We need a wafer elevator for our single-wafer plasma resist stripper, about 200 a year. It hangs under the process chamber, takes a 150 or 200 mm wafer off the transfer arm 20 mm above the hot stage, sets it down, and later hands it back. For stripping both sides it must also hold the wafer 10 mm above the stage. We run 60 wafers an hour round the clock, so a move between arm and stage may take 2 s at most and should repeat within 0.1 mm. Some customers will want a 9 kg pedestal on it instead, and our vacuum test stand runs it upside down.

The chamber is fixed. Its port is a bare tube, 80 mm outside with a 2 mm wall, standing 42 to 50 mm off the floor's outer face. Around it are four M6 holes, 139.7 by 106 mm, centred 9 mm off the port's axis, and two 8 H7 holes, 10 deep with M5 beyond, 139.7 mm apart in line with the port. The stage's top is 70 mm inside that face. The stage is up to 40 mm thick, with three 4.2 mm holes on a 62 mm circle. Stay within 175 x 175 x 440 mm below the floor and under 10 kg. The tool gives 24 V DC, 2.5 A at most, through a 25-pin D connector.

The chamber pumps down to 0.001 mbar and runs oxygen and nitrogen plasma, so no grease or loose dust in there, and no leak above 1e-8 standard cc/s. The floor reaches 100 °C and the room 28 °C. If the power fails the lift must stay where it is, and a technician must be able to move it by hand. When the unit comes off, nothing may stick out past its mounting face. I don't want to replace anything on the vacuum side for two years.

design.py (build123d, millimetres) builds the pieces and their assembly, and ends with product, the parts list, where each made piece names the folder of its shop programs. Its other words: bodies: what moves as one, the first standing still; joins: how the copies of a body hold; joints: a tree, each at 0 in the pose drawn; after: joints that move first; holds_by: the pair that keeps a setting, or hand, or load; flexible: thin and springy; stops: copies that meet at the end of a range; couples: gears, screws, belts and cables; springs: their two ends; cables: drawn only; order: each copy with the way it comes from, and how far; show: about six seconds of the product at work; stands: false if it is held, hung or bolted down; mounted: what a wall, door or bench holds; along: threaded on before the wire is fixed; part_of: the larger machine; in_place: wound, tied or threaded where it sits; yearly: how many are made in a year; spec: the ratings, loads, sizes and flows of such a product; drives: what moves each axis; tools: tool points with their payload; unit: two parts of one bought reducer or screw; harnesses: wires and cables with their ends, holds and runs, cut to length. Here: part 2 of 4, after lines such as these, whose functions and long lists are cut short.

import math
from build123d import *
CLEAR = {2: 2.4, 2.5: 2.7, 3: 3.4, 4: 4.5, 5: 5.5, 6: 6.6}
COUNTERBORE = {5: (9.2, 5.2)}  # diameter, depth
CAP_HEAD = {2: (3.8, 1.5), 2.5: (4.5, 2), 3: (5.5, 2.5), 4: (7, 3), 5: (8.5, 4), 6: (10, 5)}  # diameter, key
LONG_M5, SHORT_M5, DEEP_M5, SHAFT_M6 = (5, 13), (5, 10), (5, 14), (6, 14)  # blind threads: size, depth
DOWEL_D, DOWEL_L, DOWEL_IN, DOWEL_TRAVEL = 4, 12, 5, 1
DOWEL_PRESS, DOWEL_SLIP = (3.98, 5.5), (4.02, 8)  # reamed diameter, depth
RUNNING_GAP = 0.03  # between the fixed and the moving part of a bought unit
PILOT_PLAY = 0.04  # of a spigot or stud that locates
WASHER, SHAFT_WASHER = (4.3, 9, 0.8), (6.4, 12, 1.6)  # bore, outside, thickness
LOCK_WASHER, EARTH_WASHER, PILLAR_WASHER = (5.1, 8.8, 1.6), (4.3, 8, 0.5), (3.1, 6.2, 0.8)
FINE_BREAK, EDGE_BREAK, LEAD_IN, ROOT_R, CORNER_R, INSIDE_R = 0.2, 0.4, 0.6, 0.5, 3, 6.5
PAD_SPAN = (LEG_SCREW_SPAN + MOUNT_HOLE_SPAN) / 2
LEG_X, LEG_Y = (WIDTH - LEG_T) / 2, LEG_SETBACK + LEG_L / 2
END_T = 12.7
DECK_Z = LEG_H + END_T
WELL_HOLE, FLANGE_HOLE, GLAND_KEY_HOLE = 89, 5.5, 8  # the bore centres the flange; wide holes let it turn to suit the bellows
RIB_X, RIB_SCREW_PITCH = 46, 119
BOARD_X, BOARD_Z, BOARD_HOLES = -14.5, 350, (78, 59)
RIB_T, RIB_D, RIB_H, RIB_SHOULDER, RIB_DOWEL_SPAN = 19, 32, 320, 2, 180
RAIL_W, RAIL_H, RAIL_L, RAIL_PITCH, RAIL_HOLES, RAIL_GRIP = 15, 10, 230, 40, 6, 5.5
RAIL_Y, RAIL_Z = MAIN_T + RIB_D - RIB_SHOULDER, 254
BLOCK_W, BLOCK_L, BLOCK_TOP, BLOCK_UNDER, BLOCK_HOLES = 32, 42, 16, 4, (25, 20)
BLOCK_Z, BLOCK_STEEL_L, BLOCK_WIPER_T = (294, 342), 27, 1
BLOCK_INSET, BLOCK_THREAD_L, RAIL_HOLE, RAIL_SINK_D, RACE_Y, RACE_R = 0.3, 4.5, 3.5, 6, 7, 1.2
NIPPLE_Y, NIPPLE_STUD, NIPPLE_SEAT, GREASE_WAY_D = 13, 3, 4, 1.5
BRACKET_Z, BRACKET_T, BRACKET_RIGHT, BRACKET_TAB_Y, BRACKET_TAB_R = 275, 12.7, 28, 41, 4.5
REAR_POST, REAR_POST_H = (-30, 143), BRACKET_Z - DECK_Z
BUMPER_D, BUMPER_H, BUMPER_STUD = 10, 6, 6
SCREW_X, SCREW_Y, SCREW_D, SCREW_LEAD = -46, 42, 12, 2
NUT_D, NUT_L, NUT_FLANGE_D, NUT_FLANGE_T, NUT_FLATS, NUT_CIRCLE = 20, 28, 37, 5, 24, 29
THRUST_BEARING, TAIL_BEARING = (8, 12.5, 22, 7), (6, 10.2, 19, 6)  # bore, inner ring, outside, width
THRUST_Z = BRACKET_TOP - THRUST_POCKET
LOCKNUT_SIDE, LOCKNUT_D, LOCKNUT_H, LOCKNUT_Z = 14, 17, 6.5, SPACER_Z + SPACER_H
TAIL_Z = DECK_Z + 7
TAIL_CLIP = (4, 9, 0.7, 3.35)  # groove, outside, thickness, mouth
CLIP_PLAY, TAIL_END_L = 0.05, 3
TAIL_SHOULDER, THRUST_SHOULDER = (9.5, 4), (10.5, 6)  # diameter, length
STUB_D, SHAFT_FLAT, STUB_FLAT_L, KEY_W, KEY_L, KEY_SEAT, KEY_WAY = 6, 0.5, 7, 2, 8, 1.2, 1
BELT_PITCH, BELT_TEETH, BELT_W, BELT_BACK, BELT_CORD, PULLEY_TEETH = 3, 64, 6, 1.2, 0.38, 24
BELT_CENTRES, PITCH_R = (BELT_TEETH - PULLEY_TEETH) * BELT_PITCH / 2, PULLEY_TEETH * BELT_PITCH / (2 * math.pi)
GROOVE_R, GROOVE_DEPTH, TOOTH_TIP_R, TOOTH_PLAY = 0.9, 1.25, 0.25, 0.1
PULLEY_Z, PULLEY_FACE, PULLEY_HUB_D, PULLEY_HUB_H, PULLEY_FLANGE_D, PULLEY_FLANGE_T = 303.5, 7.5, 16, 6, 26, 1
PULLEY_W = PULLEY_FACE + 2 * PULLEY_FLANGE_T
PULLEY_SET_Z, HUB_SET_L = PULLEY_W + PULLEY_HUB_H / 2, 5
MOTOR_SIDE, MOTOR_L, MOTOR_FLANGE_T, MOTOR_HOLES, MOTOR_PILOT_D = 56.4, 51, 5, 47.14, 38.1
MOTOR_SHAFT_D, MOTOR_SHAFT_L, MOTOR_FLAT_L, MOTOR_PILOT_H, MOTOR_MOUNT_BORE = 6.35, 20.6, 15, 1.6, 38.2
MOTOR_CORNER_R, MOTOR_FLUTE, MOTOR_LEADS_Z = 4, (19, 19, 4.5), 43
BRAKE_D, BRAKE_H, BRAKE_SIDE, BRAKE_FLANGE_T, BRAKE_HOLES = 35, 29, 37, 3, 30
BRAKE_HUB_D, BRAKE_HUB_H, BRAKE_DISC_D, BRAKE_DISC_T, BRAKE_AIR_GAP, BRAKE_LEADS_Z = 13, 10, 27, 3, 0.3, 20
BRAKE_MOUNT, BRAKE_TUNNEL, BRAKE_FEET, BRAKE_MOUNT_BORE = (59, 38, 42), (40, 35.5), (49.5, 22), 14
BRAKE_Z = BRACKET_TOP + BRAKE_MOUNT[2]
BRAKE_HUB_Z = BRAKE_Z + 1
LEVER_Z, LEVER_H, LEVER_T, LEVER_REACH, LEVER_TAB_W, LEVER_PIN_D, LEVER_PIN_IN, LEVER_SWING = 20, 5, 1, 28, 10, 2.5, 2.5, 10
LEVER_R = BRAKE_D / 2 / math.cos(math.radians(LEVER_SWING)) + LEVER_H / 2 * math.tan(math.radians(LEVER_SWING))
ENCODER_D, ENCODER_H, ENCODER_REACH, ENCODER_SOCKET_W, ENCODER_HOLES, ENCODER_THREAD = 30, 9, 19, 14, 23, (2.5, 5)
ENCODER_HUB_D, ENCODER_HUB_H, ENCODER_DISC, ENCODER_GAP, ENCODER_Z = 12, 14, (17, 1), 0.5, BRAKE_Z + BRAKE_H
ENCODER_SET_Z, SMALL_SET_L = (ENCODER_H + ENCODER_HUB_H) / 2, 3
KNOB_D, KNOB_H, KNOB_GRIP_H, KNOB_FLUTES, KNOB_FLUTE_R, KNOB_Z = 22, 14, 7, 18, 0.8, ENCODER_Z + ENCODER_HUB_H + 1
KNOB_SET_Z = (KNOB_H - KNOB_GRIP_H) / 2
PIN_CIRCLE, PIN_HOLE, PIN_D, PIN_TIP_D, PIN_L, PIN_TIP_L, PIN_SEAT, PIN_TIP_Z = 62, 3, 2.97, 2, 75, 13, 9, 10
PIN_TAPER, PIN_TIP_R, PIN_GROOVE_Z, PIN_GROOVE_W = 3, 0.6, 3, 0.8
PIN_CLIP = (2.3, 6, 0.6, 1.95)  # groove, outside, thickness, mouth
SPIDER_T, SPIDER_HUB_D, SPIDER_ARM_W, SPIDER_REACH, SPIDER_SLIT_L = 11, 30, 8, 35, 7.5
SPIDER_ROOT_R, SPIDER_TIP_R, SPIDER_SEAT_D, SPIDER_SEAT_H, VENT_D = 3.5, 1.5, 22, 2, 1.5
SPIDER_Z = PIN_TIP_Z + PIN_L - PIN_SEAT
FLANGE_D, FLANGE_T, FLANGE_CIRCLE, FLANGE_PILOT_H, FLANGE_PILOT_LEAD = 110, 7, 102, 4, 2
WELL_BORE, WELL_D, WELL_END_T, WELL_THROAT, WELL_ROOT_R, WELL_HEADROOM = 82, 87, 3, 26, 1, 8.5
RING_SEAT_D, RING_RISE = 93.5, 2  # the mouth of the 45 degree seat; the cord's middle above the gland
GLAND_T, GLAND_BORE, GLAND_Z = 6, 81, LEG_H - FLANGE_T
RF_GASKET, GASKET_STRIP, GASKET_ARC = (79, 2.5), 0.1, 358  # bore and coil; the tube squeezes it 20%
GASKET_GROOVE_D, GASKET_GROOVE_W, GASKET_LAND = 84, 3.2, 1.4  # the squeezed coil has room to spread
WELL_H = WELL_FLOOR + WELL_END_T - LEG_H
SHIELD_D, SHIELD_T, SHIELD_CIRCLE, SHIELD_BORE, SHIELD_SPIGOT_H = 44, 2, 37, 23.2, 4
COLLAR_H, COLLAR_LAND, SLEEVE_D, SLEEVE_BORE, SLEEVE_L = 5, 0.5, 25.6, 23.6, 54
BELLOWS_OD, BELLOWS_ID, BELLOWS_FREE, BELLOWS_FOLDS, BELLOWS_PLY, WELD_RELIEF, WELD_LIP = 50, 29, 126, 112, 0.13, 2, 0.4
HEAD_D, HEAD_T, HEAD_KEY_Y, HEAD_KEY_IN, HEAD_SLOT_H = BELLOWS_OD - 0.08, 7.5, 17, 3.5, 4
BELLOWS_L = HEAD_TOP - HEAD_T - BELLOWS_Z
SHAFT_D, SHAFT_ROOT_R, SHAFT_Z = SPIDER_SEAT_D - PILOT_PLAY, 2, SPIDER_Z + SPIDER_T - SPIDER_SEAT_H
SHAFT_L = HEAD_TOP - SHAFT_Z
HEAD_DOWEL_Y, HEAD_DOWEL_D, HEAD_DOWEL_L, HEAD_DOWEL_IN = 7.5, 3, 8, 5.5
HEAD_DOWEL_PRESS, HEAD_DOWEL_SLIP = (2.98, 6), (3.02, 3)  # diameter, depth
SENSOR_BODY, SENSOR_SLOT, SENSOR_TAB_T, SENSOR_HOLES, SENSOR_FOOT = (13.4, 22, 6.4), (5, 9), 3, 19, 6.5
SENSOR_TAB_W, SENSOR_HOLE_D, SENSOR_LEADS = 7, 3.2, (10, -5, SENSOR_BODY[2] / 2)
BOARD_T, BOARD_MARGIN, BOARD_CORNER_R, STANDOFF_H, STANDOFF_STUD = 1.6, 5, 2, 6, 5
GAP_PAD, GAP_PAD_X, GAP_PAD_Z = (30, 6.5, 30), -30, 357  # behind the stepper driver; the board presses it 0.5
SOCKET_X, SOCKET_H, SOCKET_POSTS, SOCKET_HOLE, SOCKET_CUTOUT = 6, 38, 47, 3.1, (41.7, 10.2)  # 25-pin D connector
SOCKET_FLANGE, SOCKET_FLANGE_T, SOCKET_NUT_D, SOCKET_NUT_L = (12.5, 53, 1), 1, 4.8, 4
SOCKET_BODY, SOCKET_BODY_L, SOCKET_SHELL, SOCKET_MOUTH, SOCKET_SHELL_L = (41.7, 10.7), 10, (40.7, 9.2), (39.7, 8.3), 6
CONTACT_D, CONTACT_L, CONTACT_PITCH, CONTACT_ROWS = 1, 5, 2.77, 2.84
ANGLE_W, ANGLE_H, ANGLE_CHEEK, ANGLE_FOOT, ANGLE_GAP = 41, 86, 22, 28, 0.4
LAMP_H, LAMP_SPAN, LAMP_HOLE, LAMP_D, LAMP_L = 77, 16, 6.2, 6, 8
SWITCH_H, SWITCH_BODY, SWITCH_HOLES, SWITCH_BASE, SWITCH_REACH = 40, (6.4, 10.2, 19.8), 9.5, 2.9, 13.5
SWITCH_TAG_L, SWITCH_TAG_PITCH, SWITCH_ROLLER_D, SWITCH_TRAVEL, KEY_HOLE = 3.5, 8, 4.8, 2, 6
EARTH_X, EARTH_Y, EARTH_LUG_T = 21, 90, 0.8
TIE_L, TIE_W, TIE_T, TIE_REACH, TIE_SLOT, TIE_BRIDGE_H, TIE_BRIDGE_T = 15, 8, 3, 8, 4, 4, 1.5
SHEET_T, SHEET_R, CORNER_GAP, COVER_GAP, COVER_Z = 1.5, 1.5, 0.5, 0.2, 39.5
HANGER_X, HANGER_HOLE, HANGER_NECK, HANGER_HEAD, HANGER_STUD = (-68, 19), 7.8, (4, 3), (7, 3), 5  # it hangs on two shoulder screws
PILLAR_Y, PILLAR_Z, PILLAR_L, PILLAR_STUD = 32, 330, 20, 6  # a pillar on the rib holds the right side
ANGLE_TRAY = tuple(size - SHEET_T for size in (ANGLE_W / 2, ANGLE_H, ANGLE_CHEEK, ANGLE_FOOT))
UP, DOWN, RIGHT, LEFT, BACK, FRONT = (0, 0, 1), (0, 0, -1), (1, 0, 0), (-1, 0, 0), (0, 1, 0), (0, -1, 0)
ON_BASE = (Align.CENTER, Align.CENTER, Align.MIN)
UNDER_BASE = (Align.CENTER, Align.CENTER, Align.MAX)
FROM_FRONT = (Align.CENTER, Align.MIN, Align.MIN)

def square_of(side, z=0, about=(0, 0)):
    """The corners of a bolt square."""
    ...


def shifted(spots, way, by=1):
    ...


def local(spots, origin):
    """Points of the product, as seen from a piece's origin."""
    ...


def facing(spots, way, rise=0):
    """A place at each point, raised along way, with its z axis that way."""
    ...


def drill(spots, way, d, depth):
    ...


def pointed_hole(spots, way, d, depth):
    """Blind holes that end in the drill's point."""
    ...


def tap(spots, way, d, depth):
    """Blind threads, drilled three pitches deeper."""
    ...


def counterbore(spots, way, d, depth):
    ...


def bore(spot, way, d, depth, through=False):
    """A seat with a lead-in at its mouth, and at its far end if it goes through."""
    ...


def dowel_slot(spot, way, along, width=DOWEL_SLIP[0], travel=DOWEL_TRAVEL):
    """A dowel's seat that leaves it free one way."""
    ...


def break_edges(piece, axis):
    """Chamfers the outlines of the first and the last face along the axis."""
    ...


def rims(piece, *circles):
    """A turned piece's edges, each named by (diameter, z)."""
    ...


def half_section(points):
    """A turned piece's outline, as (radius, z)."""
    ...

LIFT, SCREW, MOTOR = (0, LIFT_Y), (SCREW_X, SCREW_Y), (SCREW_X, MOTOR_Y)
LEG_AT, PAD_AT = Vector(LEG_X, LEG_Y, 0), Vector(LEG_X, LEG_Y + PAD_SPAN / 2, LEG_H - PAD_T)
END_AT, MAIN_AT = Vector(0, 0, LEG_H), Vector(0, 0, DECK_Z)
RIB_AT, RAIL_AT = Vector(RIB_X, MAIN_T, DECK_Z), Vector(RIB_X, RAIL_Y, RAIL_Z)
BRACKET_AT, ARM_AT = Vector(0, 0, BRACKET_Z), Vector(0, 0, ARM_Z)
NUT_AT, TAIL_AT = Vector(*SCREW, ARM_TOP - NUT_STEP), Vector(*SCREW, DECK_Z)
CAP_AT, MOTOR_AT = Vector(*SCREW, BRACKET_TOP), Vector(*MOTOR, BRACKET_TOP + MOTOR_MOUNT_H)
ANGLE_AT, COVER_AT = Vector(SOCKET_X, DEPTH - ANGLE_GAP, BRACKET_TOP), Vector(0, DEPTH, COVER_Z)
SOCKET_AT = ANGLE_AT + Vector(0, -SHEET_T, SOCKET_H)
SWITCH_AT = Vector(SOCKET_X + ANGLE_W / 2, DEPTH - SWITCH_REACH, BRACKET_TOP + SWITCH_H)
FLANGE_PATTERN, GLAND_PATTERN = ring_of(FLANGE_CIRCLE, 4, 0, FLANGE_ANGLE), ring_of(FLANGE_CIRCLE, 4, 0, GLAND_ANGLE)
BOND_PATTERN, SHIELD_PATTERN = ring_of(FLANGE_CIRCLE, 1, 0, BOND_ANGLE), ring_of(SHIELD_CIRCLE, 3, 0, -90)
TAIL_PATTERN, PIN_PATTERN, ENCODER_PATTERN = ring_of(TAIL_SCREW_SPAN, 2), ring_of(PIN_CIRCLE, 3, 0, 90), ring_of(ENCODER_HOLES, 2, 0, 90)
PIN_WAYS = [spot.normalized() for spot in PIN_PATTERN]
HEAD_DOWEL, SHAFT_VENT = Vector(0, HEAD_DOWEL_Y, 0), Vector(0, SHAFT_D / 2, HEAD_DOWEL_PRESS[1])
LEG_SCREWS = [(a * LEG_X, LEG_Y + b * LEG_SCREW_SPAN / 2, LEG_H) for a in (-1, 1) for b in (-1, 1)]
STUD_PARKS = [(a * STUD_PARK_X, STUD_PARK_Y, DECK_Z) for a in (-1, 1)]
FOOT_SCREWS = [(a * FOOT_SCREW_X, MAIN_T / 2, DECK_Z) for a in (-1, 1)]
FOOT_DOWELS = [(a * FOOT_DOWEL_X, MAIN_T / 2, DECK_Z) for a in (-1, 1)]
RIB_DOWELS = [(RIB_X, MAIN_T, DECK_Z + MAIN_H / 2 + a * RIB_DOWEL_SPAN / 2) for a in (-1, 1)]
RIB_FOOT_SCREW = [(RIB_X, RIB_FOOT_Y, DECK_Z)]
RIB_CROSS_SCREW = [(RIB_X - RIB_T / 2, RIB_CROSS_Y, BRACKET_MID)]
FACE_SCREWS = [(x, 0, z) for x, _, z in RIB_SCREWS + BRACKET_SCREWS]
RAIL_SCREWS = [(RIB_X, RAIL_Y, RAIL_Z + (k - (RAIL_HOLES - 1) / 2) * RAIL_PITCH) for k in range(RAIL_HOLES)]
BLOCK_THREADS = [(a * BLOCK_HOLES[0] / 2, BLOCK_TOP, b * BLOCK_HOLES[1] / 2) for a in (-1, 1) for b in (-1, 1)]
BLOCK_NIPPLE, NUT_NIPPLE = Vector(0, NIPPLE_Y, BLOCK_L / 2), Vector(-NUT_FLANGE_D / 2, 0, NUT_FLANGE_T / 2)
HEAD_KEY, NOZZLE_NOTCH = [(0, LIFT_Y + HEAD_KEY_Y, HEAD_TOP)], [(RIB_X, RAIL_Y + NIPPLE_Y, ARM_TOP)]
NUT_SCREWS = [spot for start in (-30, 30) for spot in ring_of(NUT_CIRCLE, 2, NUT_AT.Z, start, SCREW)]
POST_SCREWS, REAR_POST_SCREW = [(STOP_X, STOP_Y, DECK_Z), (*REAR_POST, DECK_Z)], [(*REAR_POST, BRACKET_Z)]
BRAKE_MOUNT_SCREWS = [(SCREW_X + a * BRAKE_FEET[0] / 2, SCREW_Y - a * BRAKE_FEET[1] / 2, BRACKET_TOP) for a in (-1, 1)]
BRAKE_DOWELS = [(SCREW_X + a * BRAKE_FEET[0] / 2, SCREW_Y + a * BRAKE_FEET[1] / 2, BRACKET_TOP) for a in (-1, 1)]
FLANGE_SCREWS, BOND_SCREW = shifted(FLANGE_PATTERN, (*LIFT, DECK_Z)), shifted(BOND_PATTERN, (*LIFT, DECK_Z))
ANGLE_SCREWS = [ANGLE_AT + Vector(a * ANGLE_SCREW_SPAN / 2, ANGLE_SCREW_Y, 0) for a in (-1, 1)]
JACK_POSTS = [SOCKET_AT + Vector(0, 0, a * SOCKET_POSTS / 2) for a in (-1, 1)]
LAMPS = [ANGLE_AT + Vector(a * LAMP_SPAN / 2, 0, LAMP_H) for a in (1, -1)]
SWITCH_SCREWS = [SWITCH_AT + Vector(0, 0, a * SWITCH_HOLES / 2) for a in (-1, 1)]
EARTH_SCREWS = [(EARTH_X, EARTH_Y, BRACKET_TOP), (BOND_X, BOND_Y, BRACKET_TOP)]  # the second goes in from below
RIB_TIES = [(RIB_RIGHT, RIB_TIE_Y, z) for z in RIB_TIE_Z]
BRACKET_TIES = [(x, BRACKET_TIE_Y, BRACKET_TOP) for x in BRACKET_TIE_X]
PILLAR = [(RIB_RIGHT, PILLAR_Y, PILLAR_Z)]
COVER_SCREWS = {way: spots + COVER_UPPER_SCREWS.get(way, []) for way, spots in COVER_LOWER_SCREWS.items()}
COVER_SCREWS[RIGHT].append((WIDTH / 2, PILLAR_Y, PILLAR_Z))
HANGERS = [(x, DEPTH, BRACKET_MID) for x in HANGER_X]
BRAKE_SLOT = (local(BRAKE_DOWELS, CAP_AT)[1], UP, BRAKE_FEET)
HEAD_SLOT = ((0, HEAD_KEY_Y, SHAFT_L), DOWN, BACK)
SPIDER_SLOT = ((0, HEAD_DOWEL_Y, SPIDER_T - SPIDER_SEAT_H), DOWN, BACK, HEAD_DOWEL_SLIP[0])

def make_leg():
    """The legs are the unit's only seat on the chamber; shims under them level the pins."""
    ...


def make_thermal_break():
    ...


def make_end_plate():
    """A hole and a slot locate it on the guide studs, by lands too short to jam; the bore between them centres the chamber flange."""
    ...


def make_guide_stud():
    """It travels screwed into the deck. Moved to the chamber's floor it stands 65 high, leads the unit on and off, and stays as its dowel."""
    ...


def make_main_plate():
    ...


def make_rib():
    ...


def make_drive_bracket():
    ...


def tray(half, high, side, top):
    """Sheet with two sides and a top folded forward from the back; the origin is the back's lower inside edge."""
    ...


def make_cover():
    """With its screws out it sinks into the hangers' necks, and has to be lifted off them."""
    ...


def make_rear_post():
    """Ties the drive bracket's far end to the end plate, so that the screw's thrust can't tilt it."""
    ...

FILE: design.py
def make_brake_mount():
    wide, long, high = BRAKE_MOUNT
    with BuildPart() as mount:
        with BuildSketch():
            RectangleRounded(wide, long, CORNER_R)
            Circle(BRAKE_MOUNT_BORE / 2, mode=Mode.SUBTRACT)
        extrude(amount=high)
        break_edges(mount, Axis.Z)
        Box(BRAKE_TUNNEL[0], long, BRAKE_TUNNEL[1], align=ON_BASE, mode=Mode.SUBTRACT)
        drill(square_of(BRAKE_HOLES), UP, 3, high)  # M3 through
        drill(local(BRAKE_MOUNT_SCREWS, CAP_AT), UP, CLEAR[4], high)
        drill(local(BRAKE_DOWELS[:1], CAP_AT), UP, *DOWEL_SLIP)
        extrude(dowel_slot(*BRAKE_SLOT), amount=DOWEL_SLIP[1], mode=Mode.SUBTRACT)
    return mount.part


# Vacuum side

def make_chamber_flange():
    """The bellows' fixed end and the coupling's body, with a conical seat for the O-ring. Its well takes the pin spider, and catches what falls."""
    bore, pilot, neck = WELL_BORE / 2, (WELL_HOLE - PILOT_PLAY) / 2, BELLOWS_OD / 2 - WELD_RELIEF
    seat, ceiling, lip = (RING_SEAT_D - WELL_BORE) / 2 - FLANGE_T, WELL_H - WELL_END_T, WELL_H + WELD_RELIEF
    with BuildPart() as flange:
        revolve(half_section([(RING_SEAT_D / 2, -FLANGE_T), (FLANGE_D / 2, -FLANGE_T), (FLANGE_D / 2, 0), (pilot, 0), (pilot, FLANGE_PILOT_H),
                              (WELL_D / 2, FLANGE_PILOT_H + FLANGE_PILOT_LEAD), (WELL_D / 2, WELL_H), (neck, WELL_H), (neck, lip),
                              (BELLOWS_OD / 2, lip), (BELLOWS_OD / 2, lip + WELD_LIP), (WELL_THROAT / 2, lip + WELD_LIP),
                              (WELL_THROAT / 2, ceiling), (bore, ceiling), (bore, seat)]), Axis.Z)
        chamfer(rims(flange, (FLANGE_D, -FLANGE_T), (FLANGE_D, 0), (WELL_D, WELL_H), (WELL_THROAT, ceiling), (WELL_THROAT, lip + WELD_LIP)), EDGE_BREAK)
        fillet(rims(flange, (WELL_HOLE, 0)), ROOT_R)
        fillet(rims(flange, (WELL_BORE, ceiling)), WELL_ROOT_R)
        drill(FLANGE_PATTERN + BOND_PATTERN, DOWN, 4, FLANGE_T)  # M4 through, with air at both ends
        drill(GLAND_PATTERN, DOWN, CLEAR[4], FLANGE_T)
        drill(shifted(SHIELD_PATTERN, UP, ceiling), UP, 3, WELL_H)  # M3 through, with vacuum at both ends
    return flange.part


def make_gland_ring():
    """Drawn up to the flange, metal to metal, it presses the O-ring into the seat and onto the tube; three turns back, the ring is free.

    Its groove, on the air side, holds the gasket that returns RF from flange, bellows and shaft to the tube, all round.
    """
    groove = GASKET_LAND - GLAND_T
    with BuildPart() as gland:
        Cylinder(FLANGE_D / 2, GLAND_T, align=UNDER_BASE)
        bore((0, 0, -GLAND_T), UP, GLAND_BORE, GLAND_T)
        drill([(0, 0, groove)], UP, GASKET_GROOVE_D, GASKET_GROOVE_W)
        chamfer(rims(gland, (FLANGE_D, -GLAND_T), (FLANGE_D, 0)), EDGE_BREAK)
        chamfer(rims(gland, (GLAND_BORE, 0), (GLAND_BORE, groove), (GLAND_BORE, groove + GASKET_GROOVE_W)), FINE_BREAK)
        drill(GLAND_PATTERN, DOWN, 4, GLAND_T)  # M4 through
    return gland.part


def make_bellows_shield():
    """Legs up, its collar stands 5 above the well's floor, under the spider's hub, and sheds chips outward; it runs 0.6 clear of the shaft.

    Dust that passes falls through the sleeve, past the folds, onto the shaft's head. It comes out through the well for cleaning.
    """
    bore, spigot, relief = SHIELD_BORE / 2, (WELL_THROAT - PILOT_PLAY) / 2, SLEEVE_BORE / 2
    crest = bore + COLLAR_LAND
    with BuildPart() as shield:
        revolve(half_section([(bore, -COLLAR_H), (crest, -COLLAR_H), (crest + COLLAR_H - SHIELD_T, -SHIELD_T), (SHIELD_D / 2, -SHIELD_T),
                              (SHIELD_D / 2, 0), (spigot, 0), (spigot, SHIELD_SPIGOT_H), (SLEEVE_D / 2, SHIELD_SPIGOT_H + LEAD_IN),
                              (SLEEVE_D / 2, SLEEVE_L), (relief, SLEEVE_L), (relief, relief - bore), (bore, 0)]), Axis.Z)
        chamfer(rims(shield, (SHIELD_D, -SHIELD_T), (SHIELD_D, 0), (SLEEVE_D, SLEEVE_L), (SLEEVE_BORE, SLEEVE_L)), FINE_BREAK)
        drill(SHIELD_PATTERN, DOWN, CLEAR[3], SHIELD_T)
    return shield.part


def make_bellows():
    """Vacuum inside and air outside: the pressure pulls it straight, 1.7 clear of the shield's sleeve, and it can't squirm."""
    with BuildPart() as bellows:
        Cylinder(BELLOWS_OD / 2, BELLOWS_L, align=ON_BASE)  # the room that the folds fill
        drill([(0, 0, 0)], UP, BELLOWS_ID, BELLOWS_L)
    return bellows.part


def make_lift_shaft():
    """Its head closes the bellows, and no hole passes from air to vacuum. The rail alone guides it.

    A dowel at each end sets the pins' angle and keeps the screws' torque off the bellows.
    """
    lip, neck = SHAFT_L - HEAD_T, BELLOWS_OD / 2 - WELD_RELIEF
    relief = lip + WELD_LIP
    with BuildPart() as shaft:
        revolve(half_section([(0, 0), (SHAFT_D / 2, 0), (SHAFT_D / 2, lip), (HEAD_D / 2, lip), (HEAD_D / 2, relief), (neck, relief),
                              (neck, relief + WELD_RELIEF), (HEAD_D / 2, relief + WELD_RELIEF), (HEAD_D / 2, SHAFT_L), (0, SHAFT_L)]), Axis.Z)
        chamfer(rims(shaft, (SHAFT_D, 0), (HEAD_D, SHAFT_L)), EDGE_BREAK)
        fillet(rims(shaft, (SHAFT_D, lip)), SHAFT_ROOT_R)
        tap([(0, 0, 0)], UP, *DEEP_M5)
        tap([(0, 0, SHAFT_L)], DOWN, *SHAFT_M6)
        extrude(dowel_slot(*HEAD_SLOT), amount=HEAD_SLOT_H, mode=Mode.SUBTRACT)
        pointed_hole([HEAD_DOWEL], UP, *HEAD_DOWEL_PRESS)
        drill([SHAFT_VENT], FRONT, VENT_D, SHAFT_D / 2 - HEAD_DOWEL_Y)  # vents the dowel's hole
    return shaft.part


def make_pin_spider():
    with BuildPart() as spider:
        with BuildSketch() as plan:
            Circle(SPIDER_HUB_D / 2)
            with PolarLocations(SPIDER_REACH / 2, len(PIN_PATTERN), 90):
                Rectangle(SPIDER_REACH, SPIDER_ARM_W)
            fillet([v for v in plan.vertices() if Vector(v).length < PIN_CIRCLE / 2], SPIDER_ROOT_R)
            fillet([v for v in plan.vertices() if Vector(v).length > PIN_CIRCLE / 2], SPIDER_TIP_R)
        extrude(amount=SPIDER_T)
        break_edges(spider, Axis.Z)
        drill([(0, 0, SPIDER_T)], DOWN, SPIDER_SEAT_D, SPIDER_SEAT_H)
        extrude(dowel_slot(*SPIDER_SLOT), amount=HEAD_DOWEL_SLIP[1], mode=Mode.SUBTRACT)
        counterbore([(0, 0, 0)], UP, 5, SPIDER_T)
        drill(PIN_PATTERN, UP, PIN_HOLE, PIN_SEAT)
        drill([*PIN_PATTERN, HEAD_DOWEL], UP, VENT_D, SPIDER_T)  # vents the seats
        with Locations((0, 0, PIN_SEAT - PIN_GROOVE_Z)), PolarLocations(SPIDER_REACH, len(PIN_PATTERN), 90):  # slits for the clips
            Box(2 * SPIDER_SLIT_L, 2 * SPIDER_ARM_W, PIN_GROOVE_W, mode=Mode.SUBTRACT)
    return spider.part


def make_wafer_pin():
    """It stands unclamped on the floor of its seat; a clip in its groove keeps it there."""
    step, low, high, root = PIN_L - PIN_TIP_L, PIN_GROOVE_Z - PIN_GROOVE_W / 2, PIN_GROOVE_Z + PIN_GROOVE_W / 2, PIN_CLIP[0] / 2
    with BuildPart() as pin:
        revolve(half_section([(0, 0), (PIN_D / 2, 0), (PIN_D / 2, low), (root, low), (root, high), (PIN_D / 2, high),
                              (PIN_D / 2, step - PIN_TAPER), (PIN_TIP_D / 2, step), (PIN_TIP_D / 2, PIN_L), (0, PIN_L)]), Axis.Z)
        chamfer(rims(pin, (PIN_D, 0)), EDGE_BREAK)
        fillet(rims(pin, (PIN_TIP_D, PIN_L)), PIN_TIP_R)
    return pin.part


# Electrics

def make_control_board():
    with BuildPart() as board:
        with BuildSketch():
            RectangleRounded(BOARD_HOLES[0] + 2 * BOARD_MARGIN, BOARD_HOLES[1] + 2 * BOARD_MARGIN, BOARD_CORNER_R)
            with GridLocations(*BOARD_HOLES, 2, 2):
                Circle(CLEAR[2.5] / 2, mode=Mode.SUBTRACT)
        extrude(amount=BOARD_T)
    return board.part


def d_outline(plane, long, wide):
    """The outline of a D connector, its long way up."""
    with BuildSketch(plane) as outline:
        Trapezoid(long, wide, 80, rotation=90)
        fillet(outline.vertices(), 2.5)
    return outline.sketch


def make_connector_bracket():
    """An angle whose cheeks stand on the drive bracket and take the plug's push; the origin is its outer heel."""
    folded = tray(*ANGLE_TRAY)
    with BuildPart() as angle:
        with Locations(Pos(0, -SHEET_T, ANGLE_H) * Rot(Y=180)):
            add(folded)
        extrude(d_outline(Plane.XZ.shift_origin((0, 0, SOCKET_H)), *SOCKET_CUTOUT), amount=SHEET_T, mode=Mode.SUBTRACT)
        drill(local(JACK_POSTS, ANGLE_AT), BACK, SOCKET_HOLE, SHEET_T)
        drill(local(LAMPS, ANGLE_AT), FRONT, LAMP_HOLE, SHEET_T)
        with BuildSketch(Plane.YZ.offset(ANGLE_W / 2)):  # slots set the switch to the cover
            with Locations(*[(y, z) for _, y, z in local(SWITCH_SCREWS, ANGLE_AT)]):
                SlotCenterToCenter(SWITCH_TRAVEL, CLEAR[2])
        extrude(amount=-SHEET_T, mode=Mode.SUBTRACT)
        drill(local(shifted(SWITCH_SCREWS, LEFT, ANGLE_W), ANGLE_AT), RIGHT, KEY_HOLE, SHEET_T)  # the key reaches the switch's screws
        drill(local(ANGLE_SCREWS, ANGLE_AT), UP, CLEAR[4], SHEET_T)
    return angle.part


# Bought units

def make_guide_rail():
    with BuildPart() as rail:
        with BuildSketch():
            Rectangle(RAIL_W, RAIL_H, align=FROM_FRONT[:2])
            with Locations(*[(a * RAIL_W / 2, RACE_Y) for a in (-1, 1)]):  # raceways
                Circle(RACE_R, mode=Mode.SUBTRACT)
        extrude(amount=RAIL_L / 2, both=True)
        drill(local(RAIL_SCREWS, RAIL_AT), BACK, RAIL_HOLE, RAIL_H)
        drill(local(shifted(RAIL_SCREWS, BACK, RAIL_GRIP), RAIL_AT), BACK, RAIL_SINK_D, RAIL_H)
    return rail.part


def make_guide_block():
    with BuildPart() as block:
        for length, inset in ((BLOCK_STEEL_L, 0), (BLOCK_L - 2 * BLOCK_WIPER_T, BLOCK_INSET), (BLOCK_L, 2 * BLOCK_INSET)):  # body, return caps, wipers
            with BuildSketch():
                with Locations((0, BLOCK_UNDER)):
                    Rectangle(BLOCK_W - 2 * inset, BLOCK_TOP - BLOCK_UNDER - inset, align=FROM_FRONT[:2])
                Rectangle(RAIL_W + 2 * RUNNING_GAP, RAIL_H + RUNNING_GAP, align=FROM_FRONT[:2], mode=Mode.SUBTRACT)
                with Locations(*[(a * RAIL_W / 2, RACE_Y) for a in (-1, 1)]):  # rows of balls
                    Circle(RACE_R - RUNNING_GAP)
            extrude(amount=length / 2, both=True)
        drill(BLOCK_THREADS, FRONT, 3, BLOCK_THREAD_L)
        drill([BLOCK_NIPPLE], DOWN, 3, NIPPLE_SEAT)
    return block.part


def make_grease_nipple():
    with BuildPart() as nipple:
        extrude(hexagon(4), amount=1.5)
        revolve(half_section([(0.4, -NIPPLE_STUD), (1.5, -NIPPLE_STUD), (1.5, 1.5), (1.2, 2.3), (1.7, 3.2), (1.1, 4.5), (0.4, 4.5)]), Axis.Z)
    return nipple.part


def make_ball_screw():
    """Bought with its ends machined; the origin is the shoulder under the thrust bearings."""
    steps = [(TAIL_BEARING[0], TAIL_Z - TAIL_END_L), (TAIL_CLIP[0], TAIL_Z - TAIL_CLIP[2] - CLIP_PLAY), (TAIL_BEARING[0], TAIL_Z),
             (TAIL_SHOULDER[0], TAIL_Z + TAIL_BEARING[3]), (SCREW_D, TAIL_Z + TAIL_BEARING[3] + TAIL_SHOULDER[1]),
             (THRUST_SHOULDER[0], THRUST_Z - THRUST_SHOULDER[1]), (THRUST_BEARING[0], THRUST_Z),
             (STUB_D - 0.02, PULLEY_Z), (0, KNOB_Z + KNOB_H)]  # diameter, where it begins
    keyway = make_brake_key()
    with BuildPart() as screw:
        for (d, start), (_, end) in zip(steps, steps[1:]):
            with Locations((0, 0, start - THRUST_Z)):
                Cylinder(d / 2, end - start, align=ON_BASE)
        with Locations((0, 0, PULLEY_Z + PULLEY_SET_Z - THRUST_Z)):  # flats for the set screws
            with PolarLocations(STUB_D / 2, 2, 0, 180):
                Box(2 * SHAFT_FLAT, STUB_D, STUB_FLAT_L, mode=Mode.SUBTRACT)
        with Locations((STUB_D / 2, 0, KNOB_Z - THRUST_Z)):  # one flat for encoder and knob
            Box(2 * SHAFT_FLAT, STUB_D, 2 * STUB_FLAT_L, mode=Mode.SUBTRACT)
        with Locations((STUB_D / 2, 0, BRAKE_HUB_Z + BRAKE_HUB_H / 2 - THRUST_Z)):
            add(keyway, mode=Mode.SUBTRACT)
    return screw.part


def make_brake_key():
    with BuildPart() as key:
        with BuildSketch(Plane.YZ.offset(-KEY_SEAT)):
            SlotOverall(KEY_L, KEY_W, rotation=90)
        extrude(amount=KEY_W)
    return key.part


def make_ball_nut():
    with BuildPart() as nut:
        with BuildSketch():
            Circle(NUT_FLANGE_D / 2)
            Rectangle(NUT_FLANGE_D, NUT_FLATS, mode=Mode.INTERSECT)
        extrude(amount=NUT_FLANGE_T)
        Cylinder(NUT_D / 2, NUT_L - NUT_FLANGE_T, align=UNDER_BASE)
        drill([(0, 0, NUT_FLANGE_T)], DOWN, SCREW_D + 0.1, NUT_L)
        drill(local(NUT_SCREWS, NUT_AT), UP, CLEAR[4], NUT_FLANGE_T)
        drill([NUT_NIPPLE], RIGHT, 3, NIPPLE_SEAT)
        drill([NUT_NIPPLE], RIGHT, GREASE_WAY_D, NUT_FLANGE_D / 2)
    return nut.part


def make_ring(bore, outside, width):
    with BuildPart() as ring:
        Cylinder(outside / 2, width, align=ON_BASE)
        drill([(0, 0, 0)], UP, bore, width)
    return ring.part


def raceway(radius, width):
    """Where a bearing's two rings meet; the balls go with the outer one."""
    return [(radius, 0), (radius, width / 2 - 1), (radius - 0.5, width / 2), (radius, width / 2 + 1), (radius, width)]


def make_inner_ring(bore, inner, outside, width):
    with BuildPart() as ring:
        revolve(half_section([(bore / 2, 0), *raceway(inner / 2, width), (bore / 2, width)]), Axis.Z)
    return ring.part


def make_outer_ring(bore, inner, outside, width):
    with BuildPart() as ring:
        revolve(half_section([(outside / 2, 0), *raceway(inner / 2 + RUNNING_GAP, width), (outside / 2, width)]), Axis.Z)
    return ring.part


def make_pulley(shaft_d):
    """Flange, teeth, flange and hub, from z = 0."""
    rim, high = PITCH_R - BELT_CORD, PULLEY_W + PULLEY_HUB_H
    with BuildPart() as wheel:
        with BuildSketch() as toothed:
            Circle(rim)
            with PolarLocations(rim, PULLEY_TEETH):
                SlotOverall(2 * GROOVE_DEPTH, 2 * GROOVE_R, mode=Mode.SUBTRACT)
            fillet([v for v in toothed.vertices() if math.isclose(Vector(v).length, rim, abs_tol=1e-3)], TOOTH_TIP_R)
        extrude(amount=PULLEY_W)
        with Locations((0, 0, 0), (0, 0, PULLEY_W - PULLEY_FLANGE_T)):
            Cylinder(PULLEY_FLANGE_D / 2, PULLEY_FLANGE_T, align=ON_BASE)
        Cylinder(PULLEY_HUB_D / 2, high, align=ON_BASE)
        drill([(0, 0, 0)], UP, shaft_d, high)
        chamfer(rims(wheel, (shaft_d, 0), (shaft_d, high), (PULLEY_HUB_D, high)), EDGE_BREAK)
        for way in (RIGHT, BACK):  # M4 set screws
            drill([(0, 0, PULLEY_SET_Z)], way, 4, PULLEY_HUB_D / 2)
    return wheel.part


def belt_loop(grow):
    """The area inside the belt's cords, grown all round; the screw's axis is the origin."""
    with BuildSketch() as loop:
        SlotCenterPoint((0, BELT_CENTRES / 2), (0, BELT_CENTRES), 2 * (PITCH_R + grow))
    return loop.sketch


def make_belt():
    cords, back, land = belt_loop(0).wire(), belt_loop(BELT_BACK - BELT_CORD), belt_loop(-BELT_CORD)
    first = cords.param_at_point((0, -PITCH_R, 0))
    along = [(first + k / BELT_TEETH) % 1 for k in range(BELT_TEETH)]
    teeth = [Plane(cords @ t, x_dir=(cords % t).cross(Vector(UP)), z_dir=UP).location for t in along]
    with BuildPart() as belt:
        with BuildSketch():
            add(back)
            add(land, mode=Mode.SUBTRACT)
            with Locations(*teeth):
                SlotOverall(2 * (BELT_CORD + GROOVE_DEPTH - TOOTH_PLAY), 2 * (GROOVE_R - TOOTH_PLAY))
            add(back, mode=Mode.INTERSECT)
        extrude(amount=BELT_W / 2, both=True)
    return belt.part


def make_motor_case():
    with BuildPart() as motor:
        with BuildSketch():
            RectangleRounded(MOTOR_SIDE, MOTOR_SIDE, MOTOR_CORNER_R)
        extrude(amount=MOTOR_L)
        with BuildSketch(Plane.XY.offset(MOTOR_FLANGE_T)):
            with GridLocations(MOTOR_SIDE, MOTOR_SIDE, 2, 2):
                RectangleRounded(*MOTOR_FLUTE)
        extrude(amount=MOTOR_L, mode=Mode.SUBTRACT)
        Cylinder(MOTOR_PILOT_D / 2, MOTOR_PILOT_H, align=UNDER_BASE)
        drill(square_of(MOTOR_HOLES), UP, 5, MOTOR_FLANGE_T)
        drill([(0, 0, MOTOR_L)], DOWN, MOTOR_SHAFT_D + 0.05, MOTOR_L + 2)
    return motor.part


def make_motor_shaft():
    with BuildPart() as shaft:
        with Locations((0, 0, -MOTOR_SHAFT_L)):
            Cylinder(MOTOR_SHAFT_D / 2 - 0.01, MOTOR_SHAFT_L + MOTOR_L - 0.5, align=ON_BASE)
            with PolarLocations(MOTOR_SHAFT_D / 2, 2, -90, 180):
                Box(2 * SHAFT_FLAT, MOTOR_SHAFT_D, MOTOR_FLAT_L, align=ON_BASE, mode=Mode.SUBTRACT)
    return shaft.part


def make_brake_body():
    with BuildPart() as brake:
        with BuildSketch():
            RectangleRounded(BRAKE_SIDE, BRAKE_SIDE, CORNER_R)
        extrude(amount=BRAKE_FLANGE_T)
        Cylinder(BRAKE_D / 2, BRAKE_H, align=ON_BASE)
        chamfer(brake.edges().sort_by(Axis.Z)[-1], 1)
        drill([(0, 0, 0)], UP, BRAKE_HUB_D + 1, BRAKE_H)
        with Locations((0, 0, BRAKE_HUB_Z + BRAKE_HUB_H / 2 - BRAKE_Z)):  # the disc's room, with the brake open
            Cylinder(BRAKE_DISC_D / 2 + 0.5, BRAKE_DISC_T + BRAKE_AIR_GAP, mode=Mode.SUBTRACT)
        drill(square_of(BRAKE_HOLES), UP, CLEAR[3], BRAKE_FLANGE_T)
        drill(shifted(ENCODER_PATTERN, UP, BRAKE_H), DOWN, *ENCODER_THREAD)
        for way in (FRONT, BACK):  # the release lever's pivots
            drill(shifted([(0, 0, LEVER_Z)], way, BRAKE_D / 2 - LEVER_PIN_IN - RUNNING_GAP), way, LEVER_PIN_D + 2 * RUNNING_GAP, 2 * LEVER_PIN_IN)
    return brake.part


def make_brake_lever():
    """The brake's hand release: held up, it draws the armature back; let go, the springs shut the brake. The origin lies between its pivots."""
    with BuildPart() as lever:
        with BuildSketch():
            Circle(LEVER_R + LEVER_T)
            Rectangle(LEVER_REACH, LEVER_TAB_W, align=(Align.MAX, Align.CENTER))
            Circle(LEVER_R, mode=Mode.SUBTRACT)
            with Locations((LEVER_H / 2, 0)):
                Rectangle(BRAKE_D, 2 * BRAKE_D, align=(Align.MIN, Align.CENTER), mode=Mode.SUBTRACT)
        extrude(amount=LEVER_H / 2, both=True)
        with Locations(*[facing([(0, 0, 0)], way, BRAKE_D / 2 - LEVER_PIN_IN)[0] for way in (FRONT, BACK)]):
            Cylinder(LEVER_PIN_D / 2, LEVER_R + LEVER_T / 2 - BRAKE_D / 2 + LEVER_PIN_IN, align=ON_BASE)
    return lever.part


def make_hand_knob():
    with BuildPart() as knob:
        Cylinder(PULLEY_HUB_D / 2, KNOB_H, align=ON_BASE)
        with BuildSketch(Plane.XY.offset(KNOB_H)):
            Circle(KNOB_D / 2)
            with PolarLocations(KNOB_D / 2, KNOB_FLUTES):
                Circle(KNOB_FLUTE_R, mode=Mode.SUBTRACT)
        extrude(amount=-KNOB_GRIP_H)
        drill([(0, 0, 0)], UP, STUB_D, KNOB_H)
        drill([(0, 0, KNOB_SET_Z)], RIGHT, 4, PULLEY_HUB_D / 2)  # M4 set screw
    return knob.part


def make_brake_hub():
    with BuildPart() as hub:
        Cylinder(BRAKE_HUB_D / 2, BRAKE_HUB_H, align=ON_BASE)
        with Locations((0, 0, BRAKE_HUB_H / 2)):
            Cylinder(BRAKE_DISC_D / 2, BRAKE_DISC_T)
        with BuildSketch():
            Circle(STUB_D / 2)
            Rectangle(STUB_D / 2 + KEY_WAY, KEY_W, align=(Align.MIN, Align.CENTER))
        extrude(amount=BRAKE_HUB_H, mode=Mode.SUBTRACT)
    return hub.part


def make_encoder_case():
    """It sits on the brake and counts the screw's own turns, behind belt and pulleys."""
    with BuildPart() as case:
        with BuildSketch():
            Circle(ENCODER_D / 2)
            Rectangle(ENCODER_REACH, ENCODER_SOCKET_W, align=(Align.MIN, Align.CENTER))
            Circle(ENCODER_HUB_D / 2 + ENCODER_GAP, mode=Mode.SUBTRACT)
        extrude(amount=ENCODER_H)
        with Locations((0, 0, ENCODER_H / 2)):  # the disc's room
            Cylinder(ENCODER_DISC[0] / 2 + ENCODER_GAP, ENCODER_DISC[1] + ENCODER_GAP, mode=Mode.SUBTRACT)
        drill(ENCODER_PATTERN, UP, CLEAR[2.5], ENCODER_H)
    return case.part

def make_encoder_hub():
    with BuildPart() as hub:
        Cylinder(ENCODER_HUB_D / 2, ENCODER_HUB_H, align=ON_BASE)
        with Locations((0, 0, ENCODER_H / 2)):
            Cylinder(ENCODER_DISC[0] / 2, ENCODER_DISC[1])
        drill([(0, 0, 0)], UP, STUB_D, ENCODER_HUB_H)
        drill([(0, 0, ENCODER_SET_Z)], RIGHT, 3, ENCODER_HUB_D / 2)  # M3 set screw
    return hub.part


def make_gap_pad():
    """Leads the board's heat into the main plate."""
    with BuildPart() as pad:
        Box(*GAP_PAD, align=(Align.CENTER, Align.MIN, Align.CENTER))
    return pad.part


def make_limit_sensor():
    """A slotted photo sensor; the origin lies between its two holes, on the face that is screwed down."""
    wide, long, thick = SENSOR_BODY
    with BuildPart() as sensor:
        with BuildSketch(Plane.YZ):
            SlotCenterToCenter(SENSOR_HOLES, SENSOR_TAB_W, rotation=90)
            with GridLocations(0, SENSOR_HOLES, 1, 2):
                Circle(SENSOR_HOLE_D / 2, mode=Mode.SUBTRACT)
        extrude(amount=SENSOR_TAB_T)
        with Locations((wide / 2, long - SENSOR_FOOT, 0)):
            Box(wide, long, thick, align=(Align.CENTER, Align.MAX, Align.CENTER))
            Box(*SENSOR_SLOT, thick, align=(Align.CENTER, Align.MAX, Align.CENTER), mode=Mode.SUBTRACT)
    return sensor.part


def make_connector():
    """The origin is the middle of the flange's front; the shell points to +y."""
    with BuildPart() as connector:
        with BuildSketch(Plane.XZ):
            RectangleRounded(*SOCKET_FLANGE)
        extrude(amount=SOCKET_FLANGE_T)
        with Locations(*facing(local(JACK_POSTS, SOCKET_AT), FRONT)):  # clinch nuts
            Cylinder(SOCKET_NUT_D / 2, SOCKET_NUT_L, align=ON_BASE)
        extrude(d_outline(Plane.XZ, *SOCKET_BODY), amount=SOCKET_BODY_L)
        extrude(d_outline(Plane.XZ, *SOCKET_SHELL), amount=-SOCKET_SHELL_L)
        extrude(d_outline(Plane.XZ, *SOCKET_MOUTH), amount=-SOCKET_SHELL_L, mode=Mode.SUBTRACT)
        pins = [(a * CONTACT_ROWS / 2, 0, (k - (count - 1) / 2) * CONTACT_PITCH) for a, count in ((1, 13), (-1, 12)) for k in range(count)]
        with Locations(*facing(pins, BACK)):
            Cylinder(CONTACT_D / 2, CONTACT_L, align=ON_BASE)
        drill(local(JACK_POSTS, SOCKET_AT), FRONT, 3, SOCKET_NUT_L)
    return connector.part


def make_lamp():
    """The origin lies under the bezel."""
    with BuildPart() as lamp:
        revolve(half_section([(0, -LAMP_L), (LAMP_D / 2, -LAMP_L), (LAMP_D / 2, 0), (4, 0), (4, 1.5), (3, 2.5), (1.5, 2.5), (1.5, 4.4), (0, 4.4)]), Axis.Z)
        fillet(rims(lamp, (3, 4.4)), 1.3)
    return lamp.part


def make_switch_case():
    """The origin lies between its two holes, on the face that is screwed down; the lever is at +y."""
    with BuildPart() as case:
        with Locations((SWITCH_BODY[0] / 2, -SWITCH_BASE, 0)):
            Box(*SWITCH_BODY, align=(Align.CENTER, Align.MIN, Align.CENTER))
            with Locations(*[(0, 0, k * SWITCH_TAG_PITCH) for k in (-1, 0, 1)]):  # solder tags: common, open at rest, closed at rest
                Box(3, SWITCH_TAG_L, 0.5, align=(Align.CENTER, Align.MAX, Align.CENTER))
        drill(local(SWITCH_SCREWS, SWITCH_AT), RIGHT, CLEAR[2], SWITCH_BODY[0])
    return case.part


def make_switch_lever():
    top, roller = SWITCH_BODY[1] - SWITCH_BASE, SWITCH_REACH - SWITCH_ROLLER_D / 2
    with BuildPart() as lever:
        with BuildSketch(Plane.YZ.offset(SWITCH_BODY[0] / 2)):
            Polygon((top, -8), (top + 0.8, -8), (top + 1, 6), (roller, 6), (roller, 8), (top + 0.7, 8), (top + 0.5, -6), (top, -6), align=None)
            with Locations((roller, 7)):
                Circle(SWITCH_ROLLER_D / 2)
        extrude(amount=1.8, both=True)
    return lever.part


def make_tie_mount():
    """The screw at the origin; the bundle lies along y on the bridge."""
    with BuildPart() as mount:
        with BuildSketch():
            with Locations(((TIE_L - TIE_W) / 2, 0)):
                RectangleRounded(TIE_L, TIE_W, TIE_T / 2)
        extrude(amount=TIE_T)
        with Locations((TIE_REACH, 0, 0)):
            Box(2 * TIE_SLOT, TIE_SLOT, TIE_T, align=ON_BASE, mode=Mode.SUBTRACT)  # the tie's window
            Box(TIE_SLOT, TIE_W, TIE_BRIDGE_H, align=ON_BASE)
            Box(TIE_SLOT, TIE_SLOT, TIE_BRIDGE_H - TIE_BRIDGE_T, align=ON_BASE, mode=Mode.SUBTRACT)
        drill([(0, 0, 0)], UP, CLEAR[3], TIE_T)
    return mount.part


def make_o_ring(bore, cord):
    with BuildPart() as ring:
        Torus((bore + cord) / 2, cord / 2)
    return ring.part


def make_rf_gasket():
    """Spring strip wound into a tube and cut to length; it springs out into its groove."""
    bore, coil = RF_GASKET
    with BuildPart() as gasket:
        with BuildSketch(Plane.XZ), Locations(((bore + coil) / 2, 0)):
            Circle(coil / 2)
            Circle(coil / 2 - GASKET_STRIP, mode=Mode.SUBTRACT)
        revolve(axis=Axis.Z, revolution_arc=GASKET_ARC)
    return gasket.part


def make_bumper():
    with BuildPart() as bumper:
        Cylinder(BUMPER_D / 2, BUMPER_H, align=ON_BASE)
        fillet(bumper.edges().sort_by(Axis.Z)[-1], 1)
        Cylinder(2, BUMPER_STUD, align=UNDER_BASE)
        extrude(hexagon(2.5, BUMPER_H), amount=1 - BUMPER_H, mode=Mode.SUBTRACT)
    return bumper.part


# Fasteners

def hexagon(flats, z=0):
    with BuildSketch(Plane.XY.offset(z)) as outline:
        RegularPolygon(flats / 2, 6, major_radius=False)
    return outline.sketch


def make_cap_screw(d, length, vent=0):
    head, key = CAP_HEAD[d]
    with BuildPart() as screw:
        Cylinder(head / 2, d, align=ON_BASE)
        Cylinder(d / 2, length, align=UNDER_BASE)
        chamfer(rims(screw, (d, -length), (head, d)), d / 10)
        extrude(hexagon(key, d), amount=-0.55 * d, mode=Mode.SUBTRACT)
        if vent:
            drill([(0, 0, d)], DOWN, vent, d + length)
    return screw.part


def make_button_screw(length):
    """M3."""
    with BuildPart() as screw:
        with BuildSketch(Plane.XZ):
            with BuildLine():
                Polyline((1.3, 1.65), (0, 1.65), (0, -length), (1.5, -length), (1.5, 0), (2.85, 0), (2.85, 0.25))
                RadiusArc((2.85, 0.25), (1.3, 1.65), -3.3)
            make_face()
        revolve(axis=Axis.Z)
        extrude(hexagon(2, 1.65), amount=-1.1, mode=Mode.SUBTRACT)
    return screw.part


def make_shoulder_screw():
    """M3; the origin lies under the shoulder."""
    (neck, low), (head, high) = HANGER_NECK, HANGER_HEAD
    with BuildPart() as screw:
        revolve(half_section([(0, -HANGER_STUD), (1.5, -HANGER_STUD), (1.5, 0), (neck / 2, 0), (neck / 2, low), (head / 2, low),
                              (head / 2, low + high), (0, low + high)]), Axis.Z)
        chamfer(rims(screw, (3, -HANGER_STUD), (head, low + high)), EDGE_BREAK)
        extrude(hexagon(2, low + high), amount=-2, mode=Mode.SUBTRACT)
    return screw.part


def make_set_screw(d, length):
    with BuildPart() as screw:
        Cylinder(d / 2, length, align=UNDER_BASE)
        chamfer(screw.edges().sort_by(Axis.Z)[0], 0.12 * d)
        extrude(hexagon(d / 2), amount=-d / 2, mode=Mode.SUBTRACT)
    return screw.part


def make_hex_post(d, high, stud):
    """A male and female post, 5 across flats."""
    with BuildPart() as post:
        extrude(hexagon(5), amount=high)
        Cylinder(d / 2, stud, align=UNDER_BASE)
        drill([(0, 0, high)], DOWN, d, high - 1)
    return post.part


def make_dowel(d, length):
    with BuildPart() as dowel:
        Cylinder(d / 2, length, align=ON_BASE)
        chamfer(dowel.edges().filter_by(GeomType.CIRCLE), d / 10)
    return dowel.part


def make_nut(d, flats, high):
    with BuildPart() as nut:
        extrude(hexagon(flats), amount=high)
        drill([(0, 0, 0)], UP, d, high)
    return nut.part


def make_locknut():
    with BuildPart() as nut:
        with BuildSketch():
            Circle(LOCKNUT_D / 2)
            Rectangle(LOCKNUT_SIDE, LOCKNUT_SIDE, mode=Mode.INTERSECT)
            Circle(THRUST_BEARING[0] / 2, mode=Mode.SUBTRACT)
        extrude(amount=LOCKNUT_H)
        drill([(0, 0, LOCKNUT_H / 2)], RIGHT, 3, LOCKNUT_SIDE / 2)  # its set screw bears on the thread through a brass pad
    return nut.part


def make_e_clip(groove, outside, thick, mouth):
    with BuildPart() as clip:
        with BuildSketch():
            Circle(outside / 2)
            Circle(groove / 2, mode=Mode.SUBTRACT)
            Rectangle(outside, mouth, align=(Align.MIN, Align.CENTER), mode=Mode.SUBTRACT)
        extrude(amount=thick)
    return clip.part


if __name__ == "__main__":
    m3x8, m3x12, m3x20 = (make_cap_screw(3, length) for length in (8, 12, 20))
    m4x10, m4x12, m4x16, m4x20, m4x50 = (make_cap_screw(4, length) for length in (10, 12, 16, 20, 50))
    m5x16, m5x25, m5x30 = (make_cap_screw(5, length) for length in (16, 25, 30))
    board_screw, button_screw, hub_set_screw = make_cap_screw(2.5, 5), make_button_screw(8), make_set_screw(4, HUB_SET_L)
    thermal_break, hanger, pin_clip = make_thermal_break(), make_shoulder_screw(), make_e_clip(*PIN_CLIP)
    standoff, jack_post = make_hex_post(2.5, STANDOFF_H, STANDOFF_STUD), make_hex_post(3, 4.5, 6)
    lock_washer, dowel, bumper, tie_mount = make_ring(*LOCK_WASHER), make_dowel(DOWEL_D, DOWEL_L), make_bumper(), make_tie_mount()
    leg, guide_block, limit_sensor, wafer_pin = make_leg(), make_guide_block(), make_limit_sensor(), make_wafer_pin()
    thrust_inner, thrust_outer = make_inner_ring(*THRUST_BEARING), make_outer_ring(*THRUST_BEARING)
    washer, earth_washer, nipple, guide_stud = make_ring(*WASHER), make_ring(*EARTH_WASHER), make_grease_nipple(), make_guide_stud()
    shield_screw, encoder_screw, small_set_screw = make_cap_screw(3, 6), make_cap_screw(2.5, 12), make_set_screw(3, SMALL_SET_L)
    lamp, lamp_nut, switch_screw, switch_nut = make_lamp(), make_nut(LAMP_D, 10, 3), make_cap_screw(2, 10), make_nut(2, 4, 1.6)
    block_places = [Pos(RIB_X, RAIL_Y, z) * Rot(Y=turn) for z, turn in zip(BLOCK_Z, (180, 0))]
    nipple_places = [at * Pos(BLOCK_NIPPLE) for at in block_places] + facing([NUT_AT + NUT_NIPPLE], LEFT)
    pad_places = [Pos(a * LEG_X, LEG_Y, PAD_AT.Z) * Rot(Z=turn) * Pos(Y=PAD_SPAN / 2) for a in (-1, 1) for turn in (180, 0)]
    earth_places = facing(EARTH_SCREWS[:1], UP) + facing(EARTH_SCREWS[1:], DOWN, BRACKET_T) + facing(BOND_SCREW, UP)
    sunk, over_lug = COUNTERBORE[5][1], Pos(Z=EARTH_WASHER[2] + EARTH_LUG_T)
    screw_pulley_at, motor_pulley_at = Pos(*SCREW, PULLEY_Z), Pos(*MOTOR, PULLEY_Z + PULLEY_W) * Rot(X=180)
    pulley_sets = [at * facing([(0, 0, PULLEY_SET_Z)], way, d / 2 - SHAFT_FLAT + HUB_SET_L)[0]
                   for at, d in ((screw_pulley_at, STUB_D), (motor_pulley_at, MOTOR_SHAFT_D)) for way in (RIGHT, BACK)]
    pin_grooves = shifted(PIN_PATTERN, (*LIFT, SPIDER_Z + PIN_SEAT - PIN_GROOVE_Z - PIN_GROOVE_W / 2))
    clip_places = [Plane(spot, x_dir=-way, z_dir=UP).location for spot, way in zip(pin_grooves, PIN_WAYS)]
    dowel_places = [at for spots, way in ((RIB_DOWELS, BACK), (FOOT_DOWELS, DOWN), (BRAKE_DOWELS, UP)) for at in facing(spots, way, -DOWEL_IN)]
    dowel_places += facing(HEAD_KEY, UP, -HEAD_KEY_IN)
    tie_places = [Plane(spot, x_dir=FRONT, z_dir=RIGHT).location for spot in RIB_TIES]
    tie_places += [Pos(spot) * Rot(Z=turn) for spot, turn in zip(BRACKET_TIES, (0, 180))]
    assembly = Compound(children=[
        Pos(END_AT) * make_end_plate(),  # End plate-1
        *[Pos(a * LEG_X, LEG_Y, 0) * leg for a in (-1, 1)],  # Leg
        *[at * thermal_break for at in pad_places],  # Thermal break
        *[at * m5x30 for at in facing(LEG_SCREWS, UP, END_T)],  # Leg screw
        *[Pos(spot) * guide_stud for spot in STUD_PARKS],  # Guide stud
        Pos(MAIN_AT) * make_main_plate(),  # Main plate-1
        *[at * lock_washer for at in facing(FOOT_SCREWS, DOWN, END_T)],  # Lock washer
        *[at * m5x25 for at in facing(FOOT_SCREWS, DOWN, END_T + LOCK_WASHER[2])],  # End plate screw
        Pos(RIB_AT) * make_rib(),  # Rib-1
        *[at * m5x16 for at in facing(FACE_SCREWS, FRONT, -sunk)],  # Face screw
        *[at * dowel for at in dowel_places],  # Dowel
        *[at * m5x16 for at in facing(RIB_FOOT_SCREW + POST_SCREWS, DOWN, END_T - sunk)],  # Sunk screw
        Pos(BRACKET_AT) * make_drive_bracket(),  # Drive bracket-1
        *[at * m5x25 for at in facing(RIB_CROSS_SCREW, RIGHT, RIB_T - sunk)],  # Cross screw
        Pos(*REAR_POST, DECK_Z) * make_rear_post(),  # Rear post-1
        *[at * m5x25 for at in facing(REAR_POST_SCREW, UP, BRACKET_T)],  # Rear post screw
        *[at * make_ring(*PILLAR_WASHER) for at in facing(PILLAR, RIGHT)],  # Pillar washer
        *[at * make_hex_post(3, PILLAR_L, PILLAR_STUD) for at in facing(PILLAR, RIGHT, PILLAR_WASHER[2])],  # Cover pillar
        *[at * hanger for at in facing(HANGERS, BACK)],  # Cover hanger
        Pos(COVER_AT) * make_cover(),  # Cover-1
        *[at * button_screw for way, spots in COVER_SCREWS.items() for at in facing(spots, way, SHEET_T + COVER_GAP * (way != BACK))],  # Cover screw

        Pos(RAIL_AT) * make_guide_rail(),  # Guide rail-1
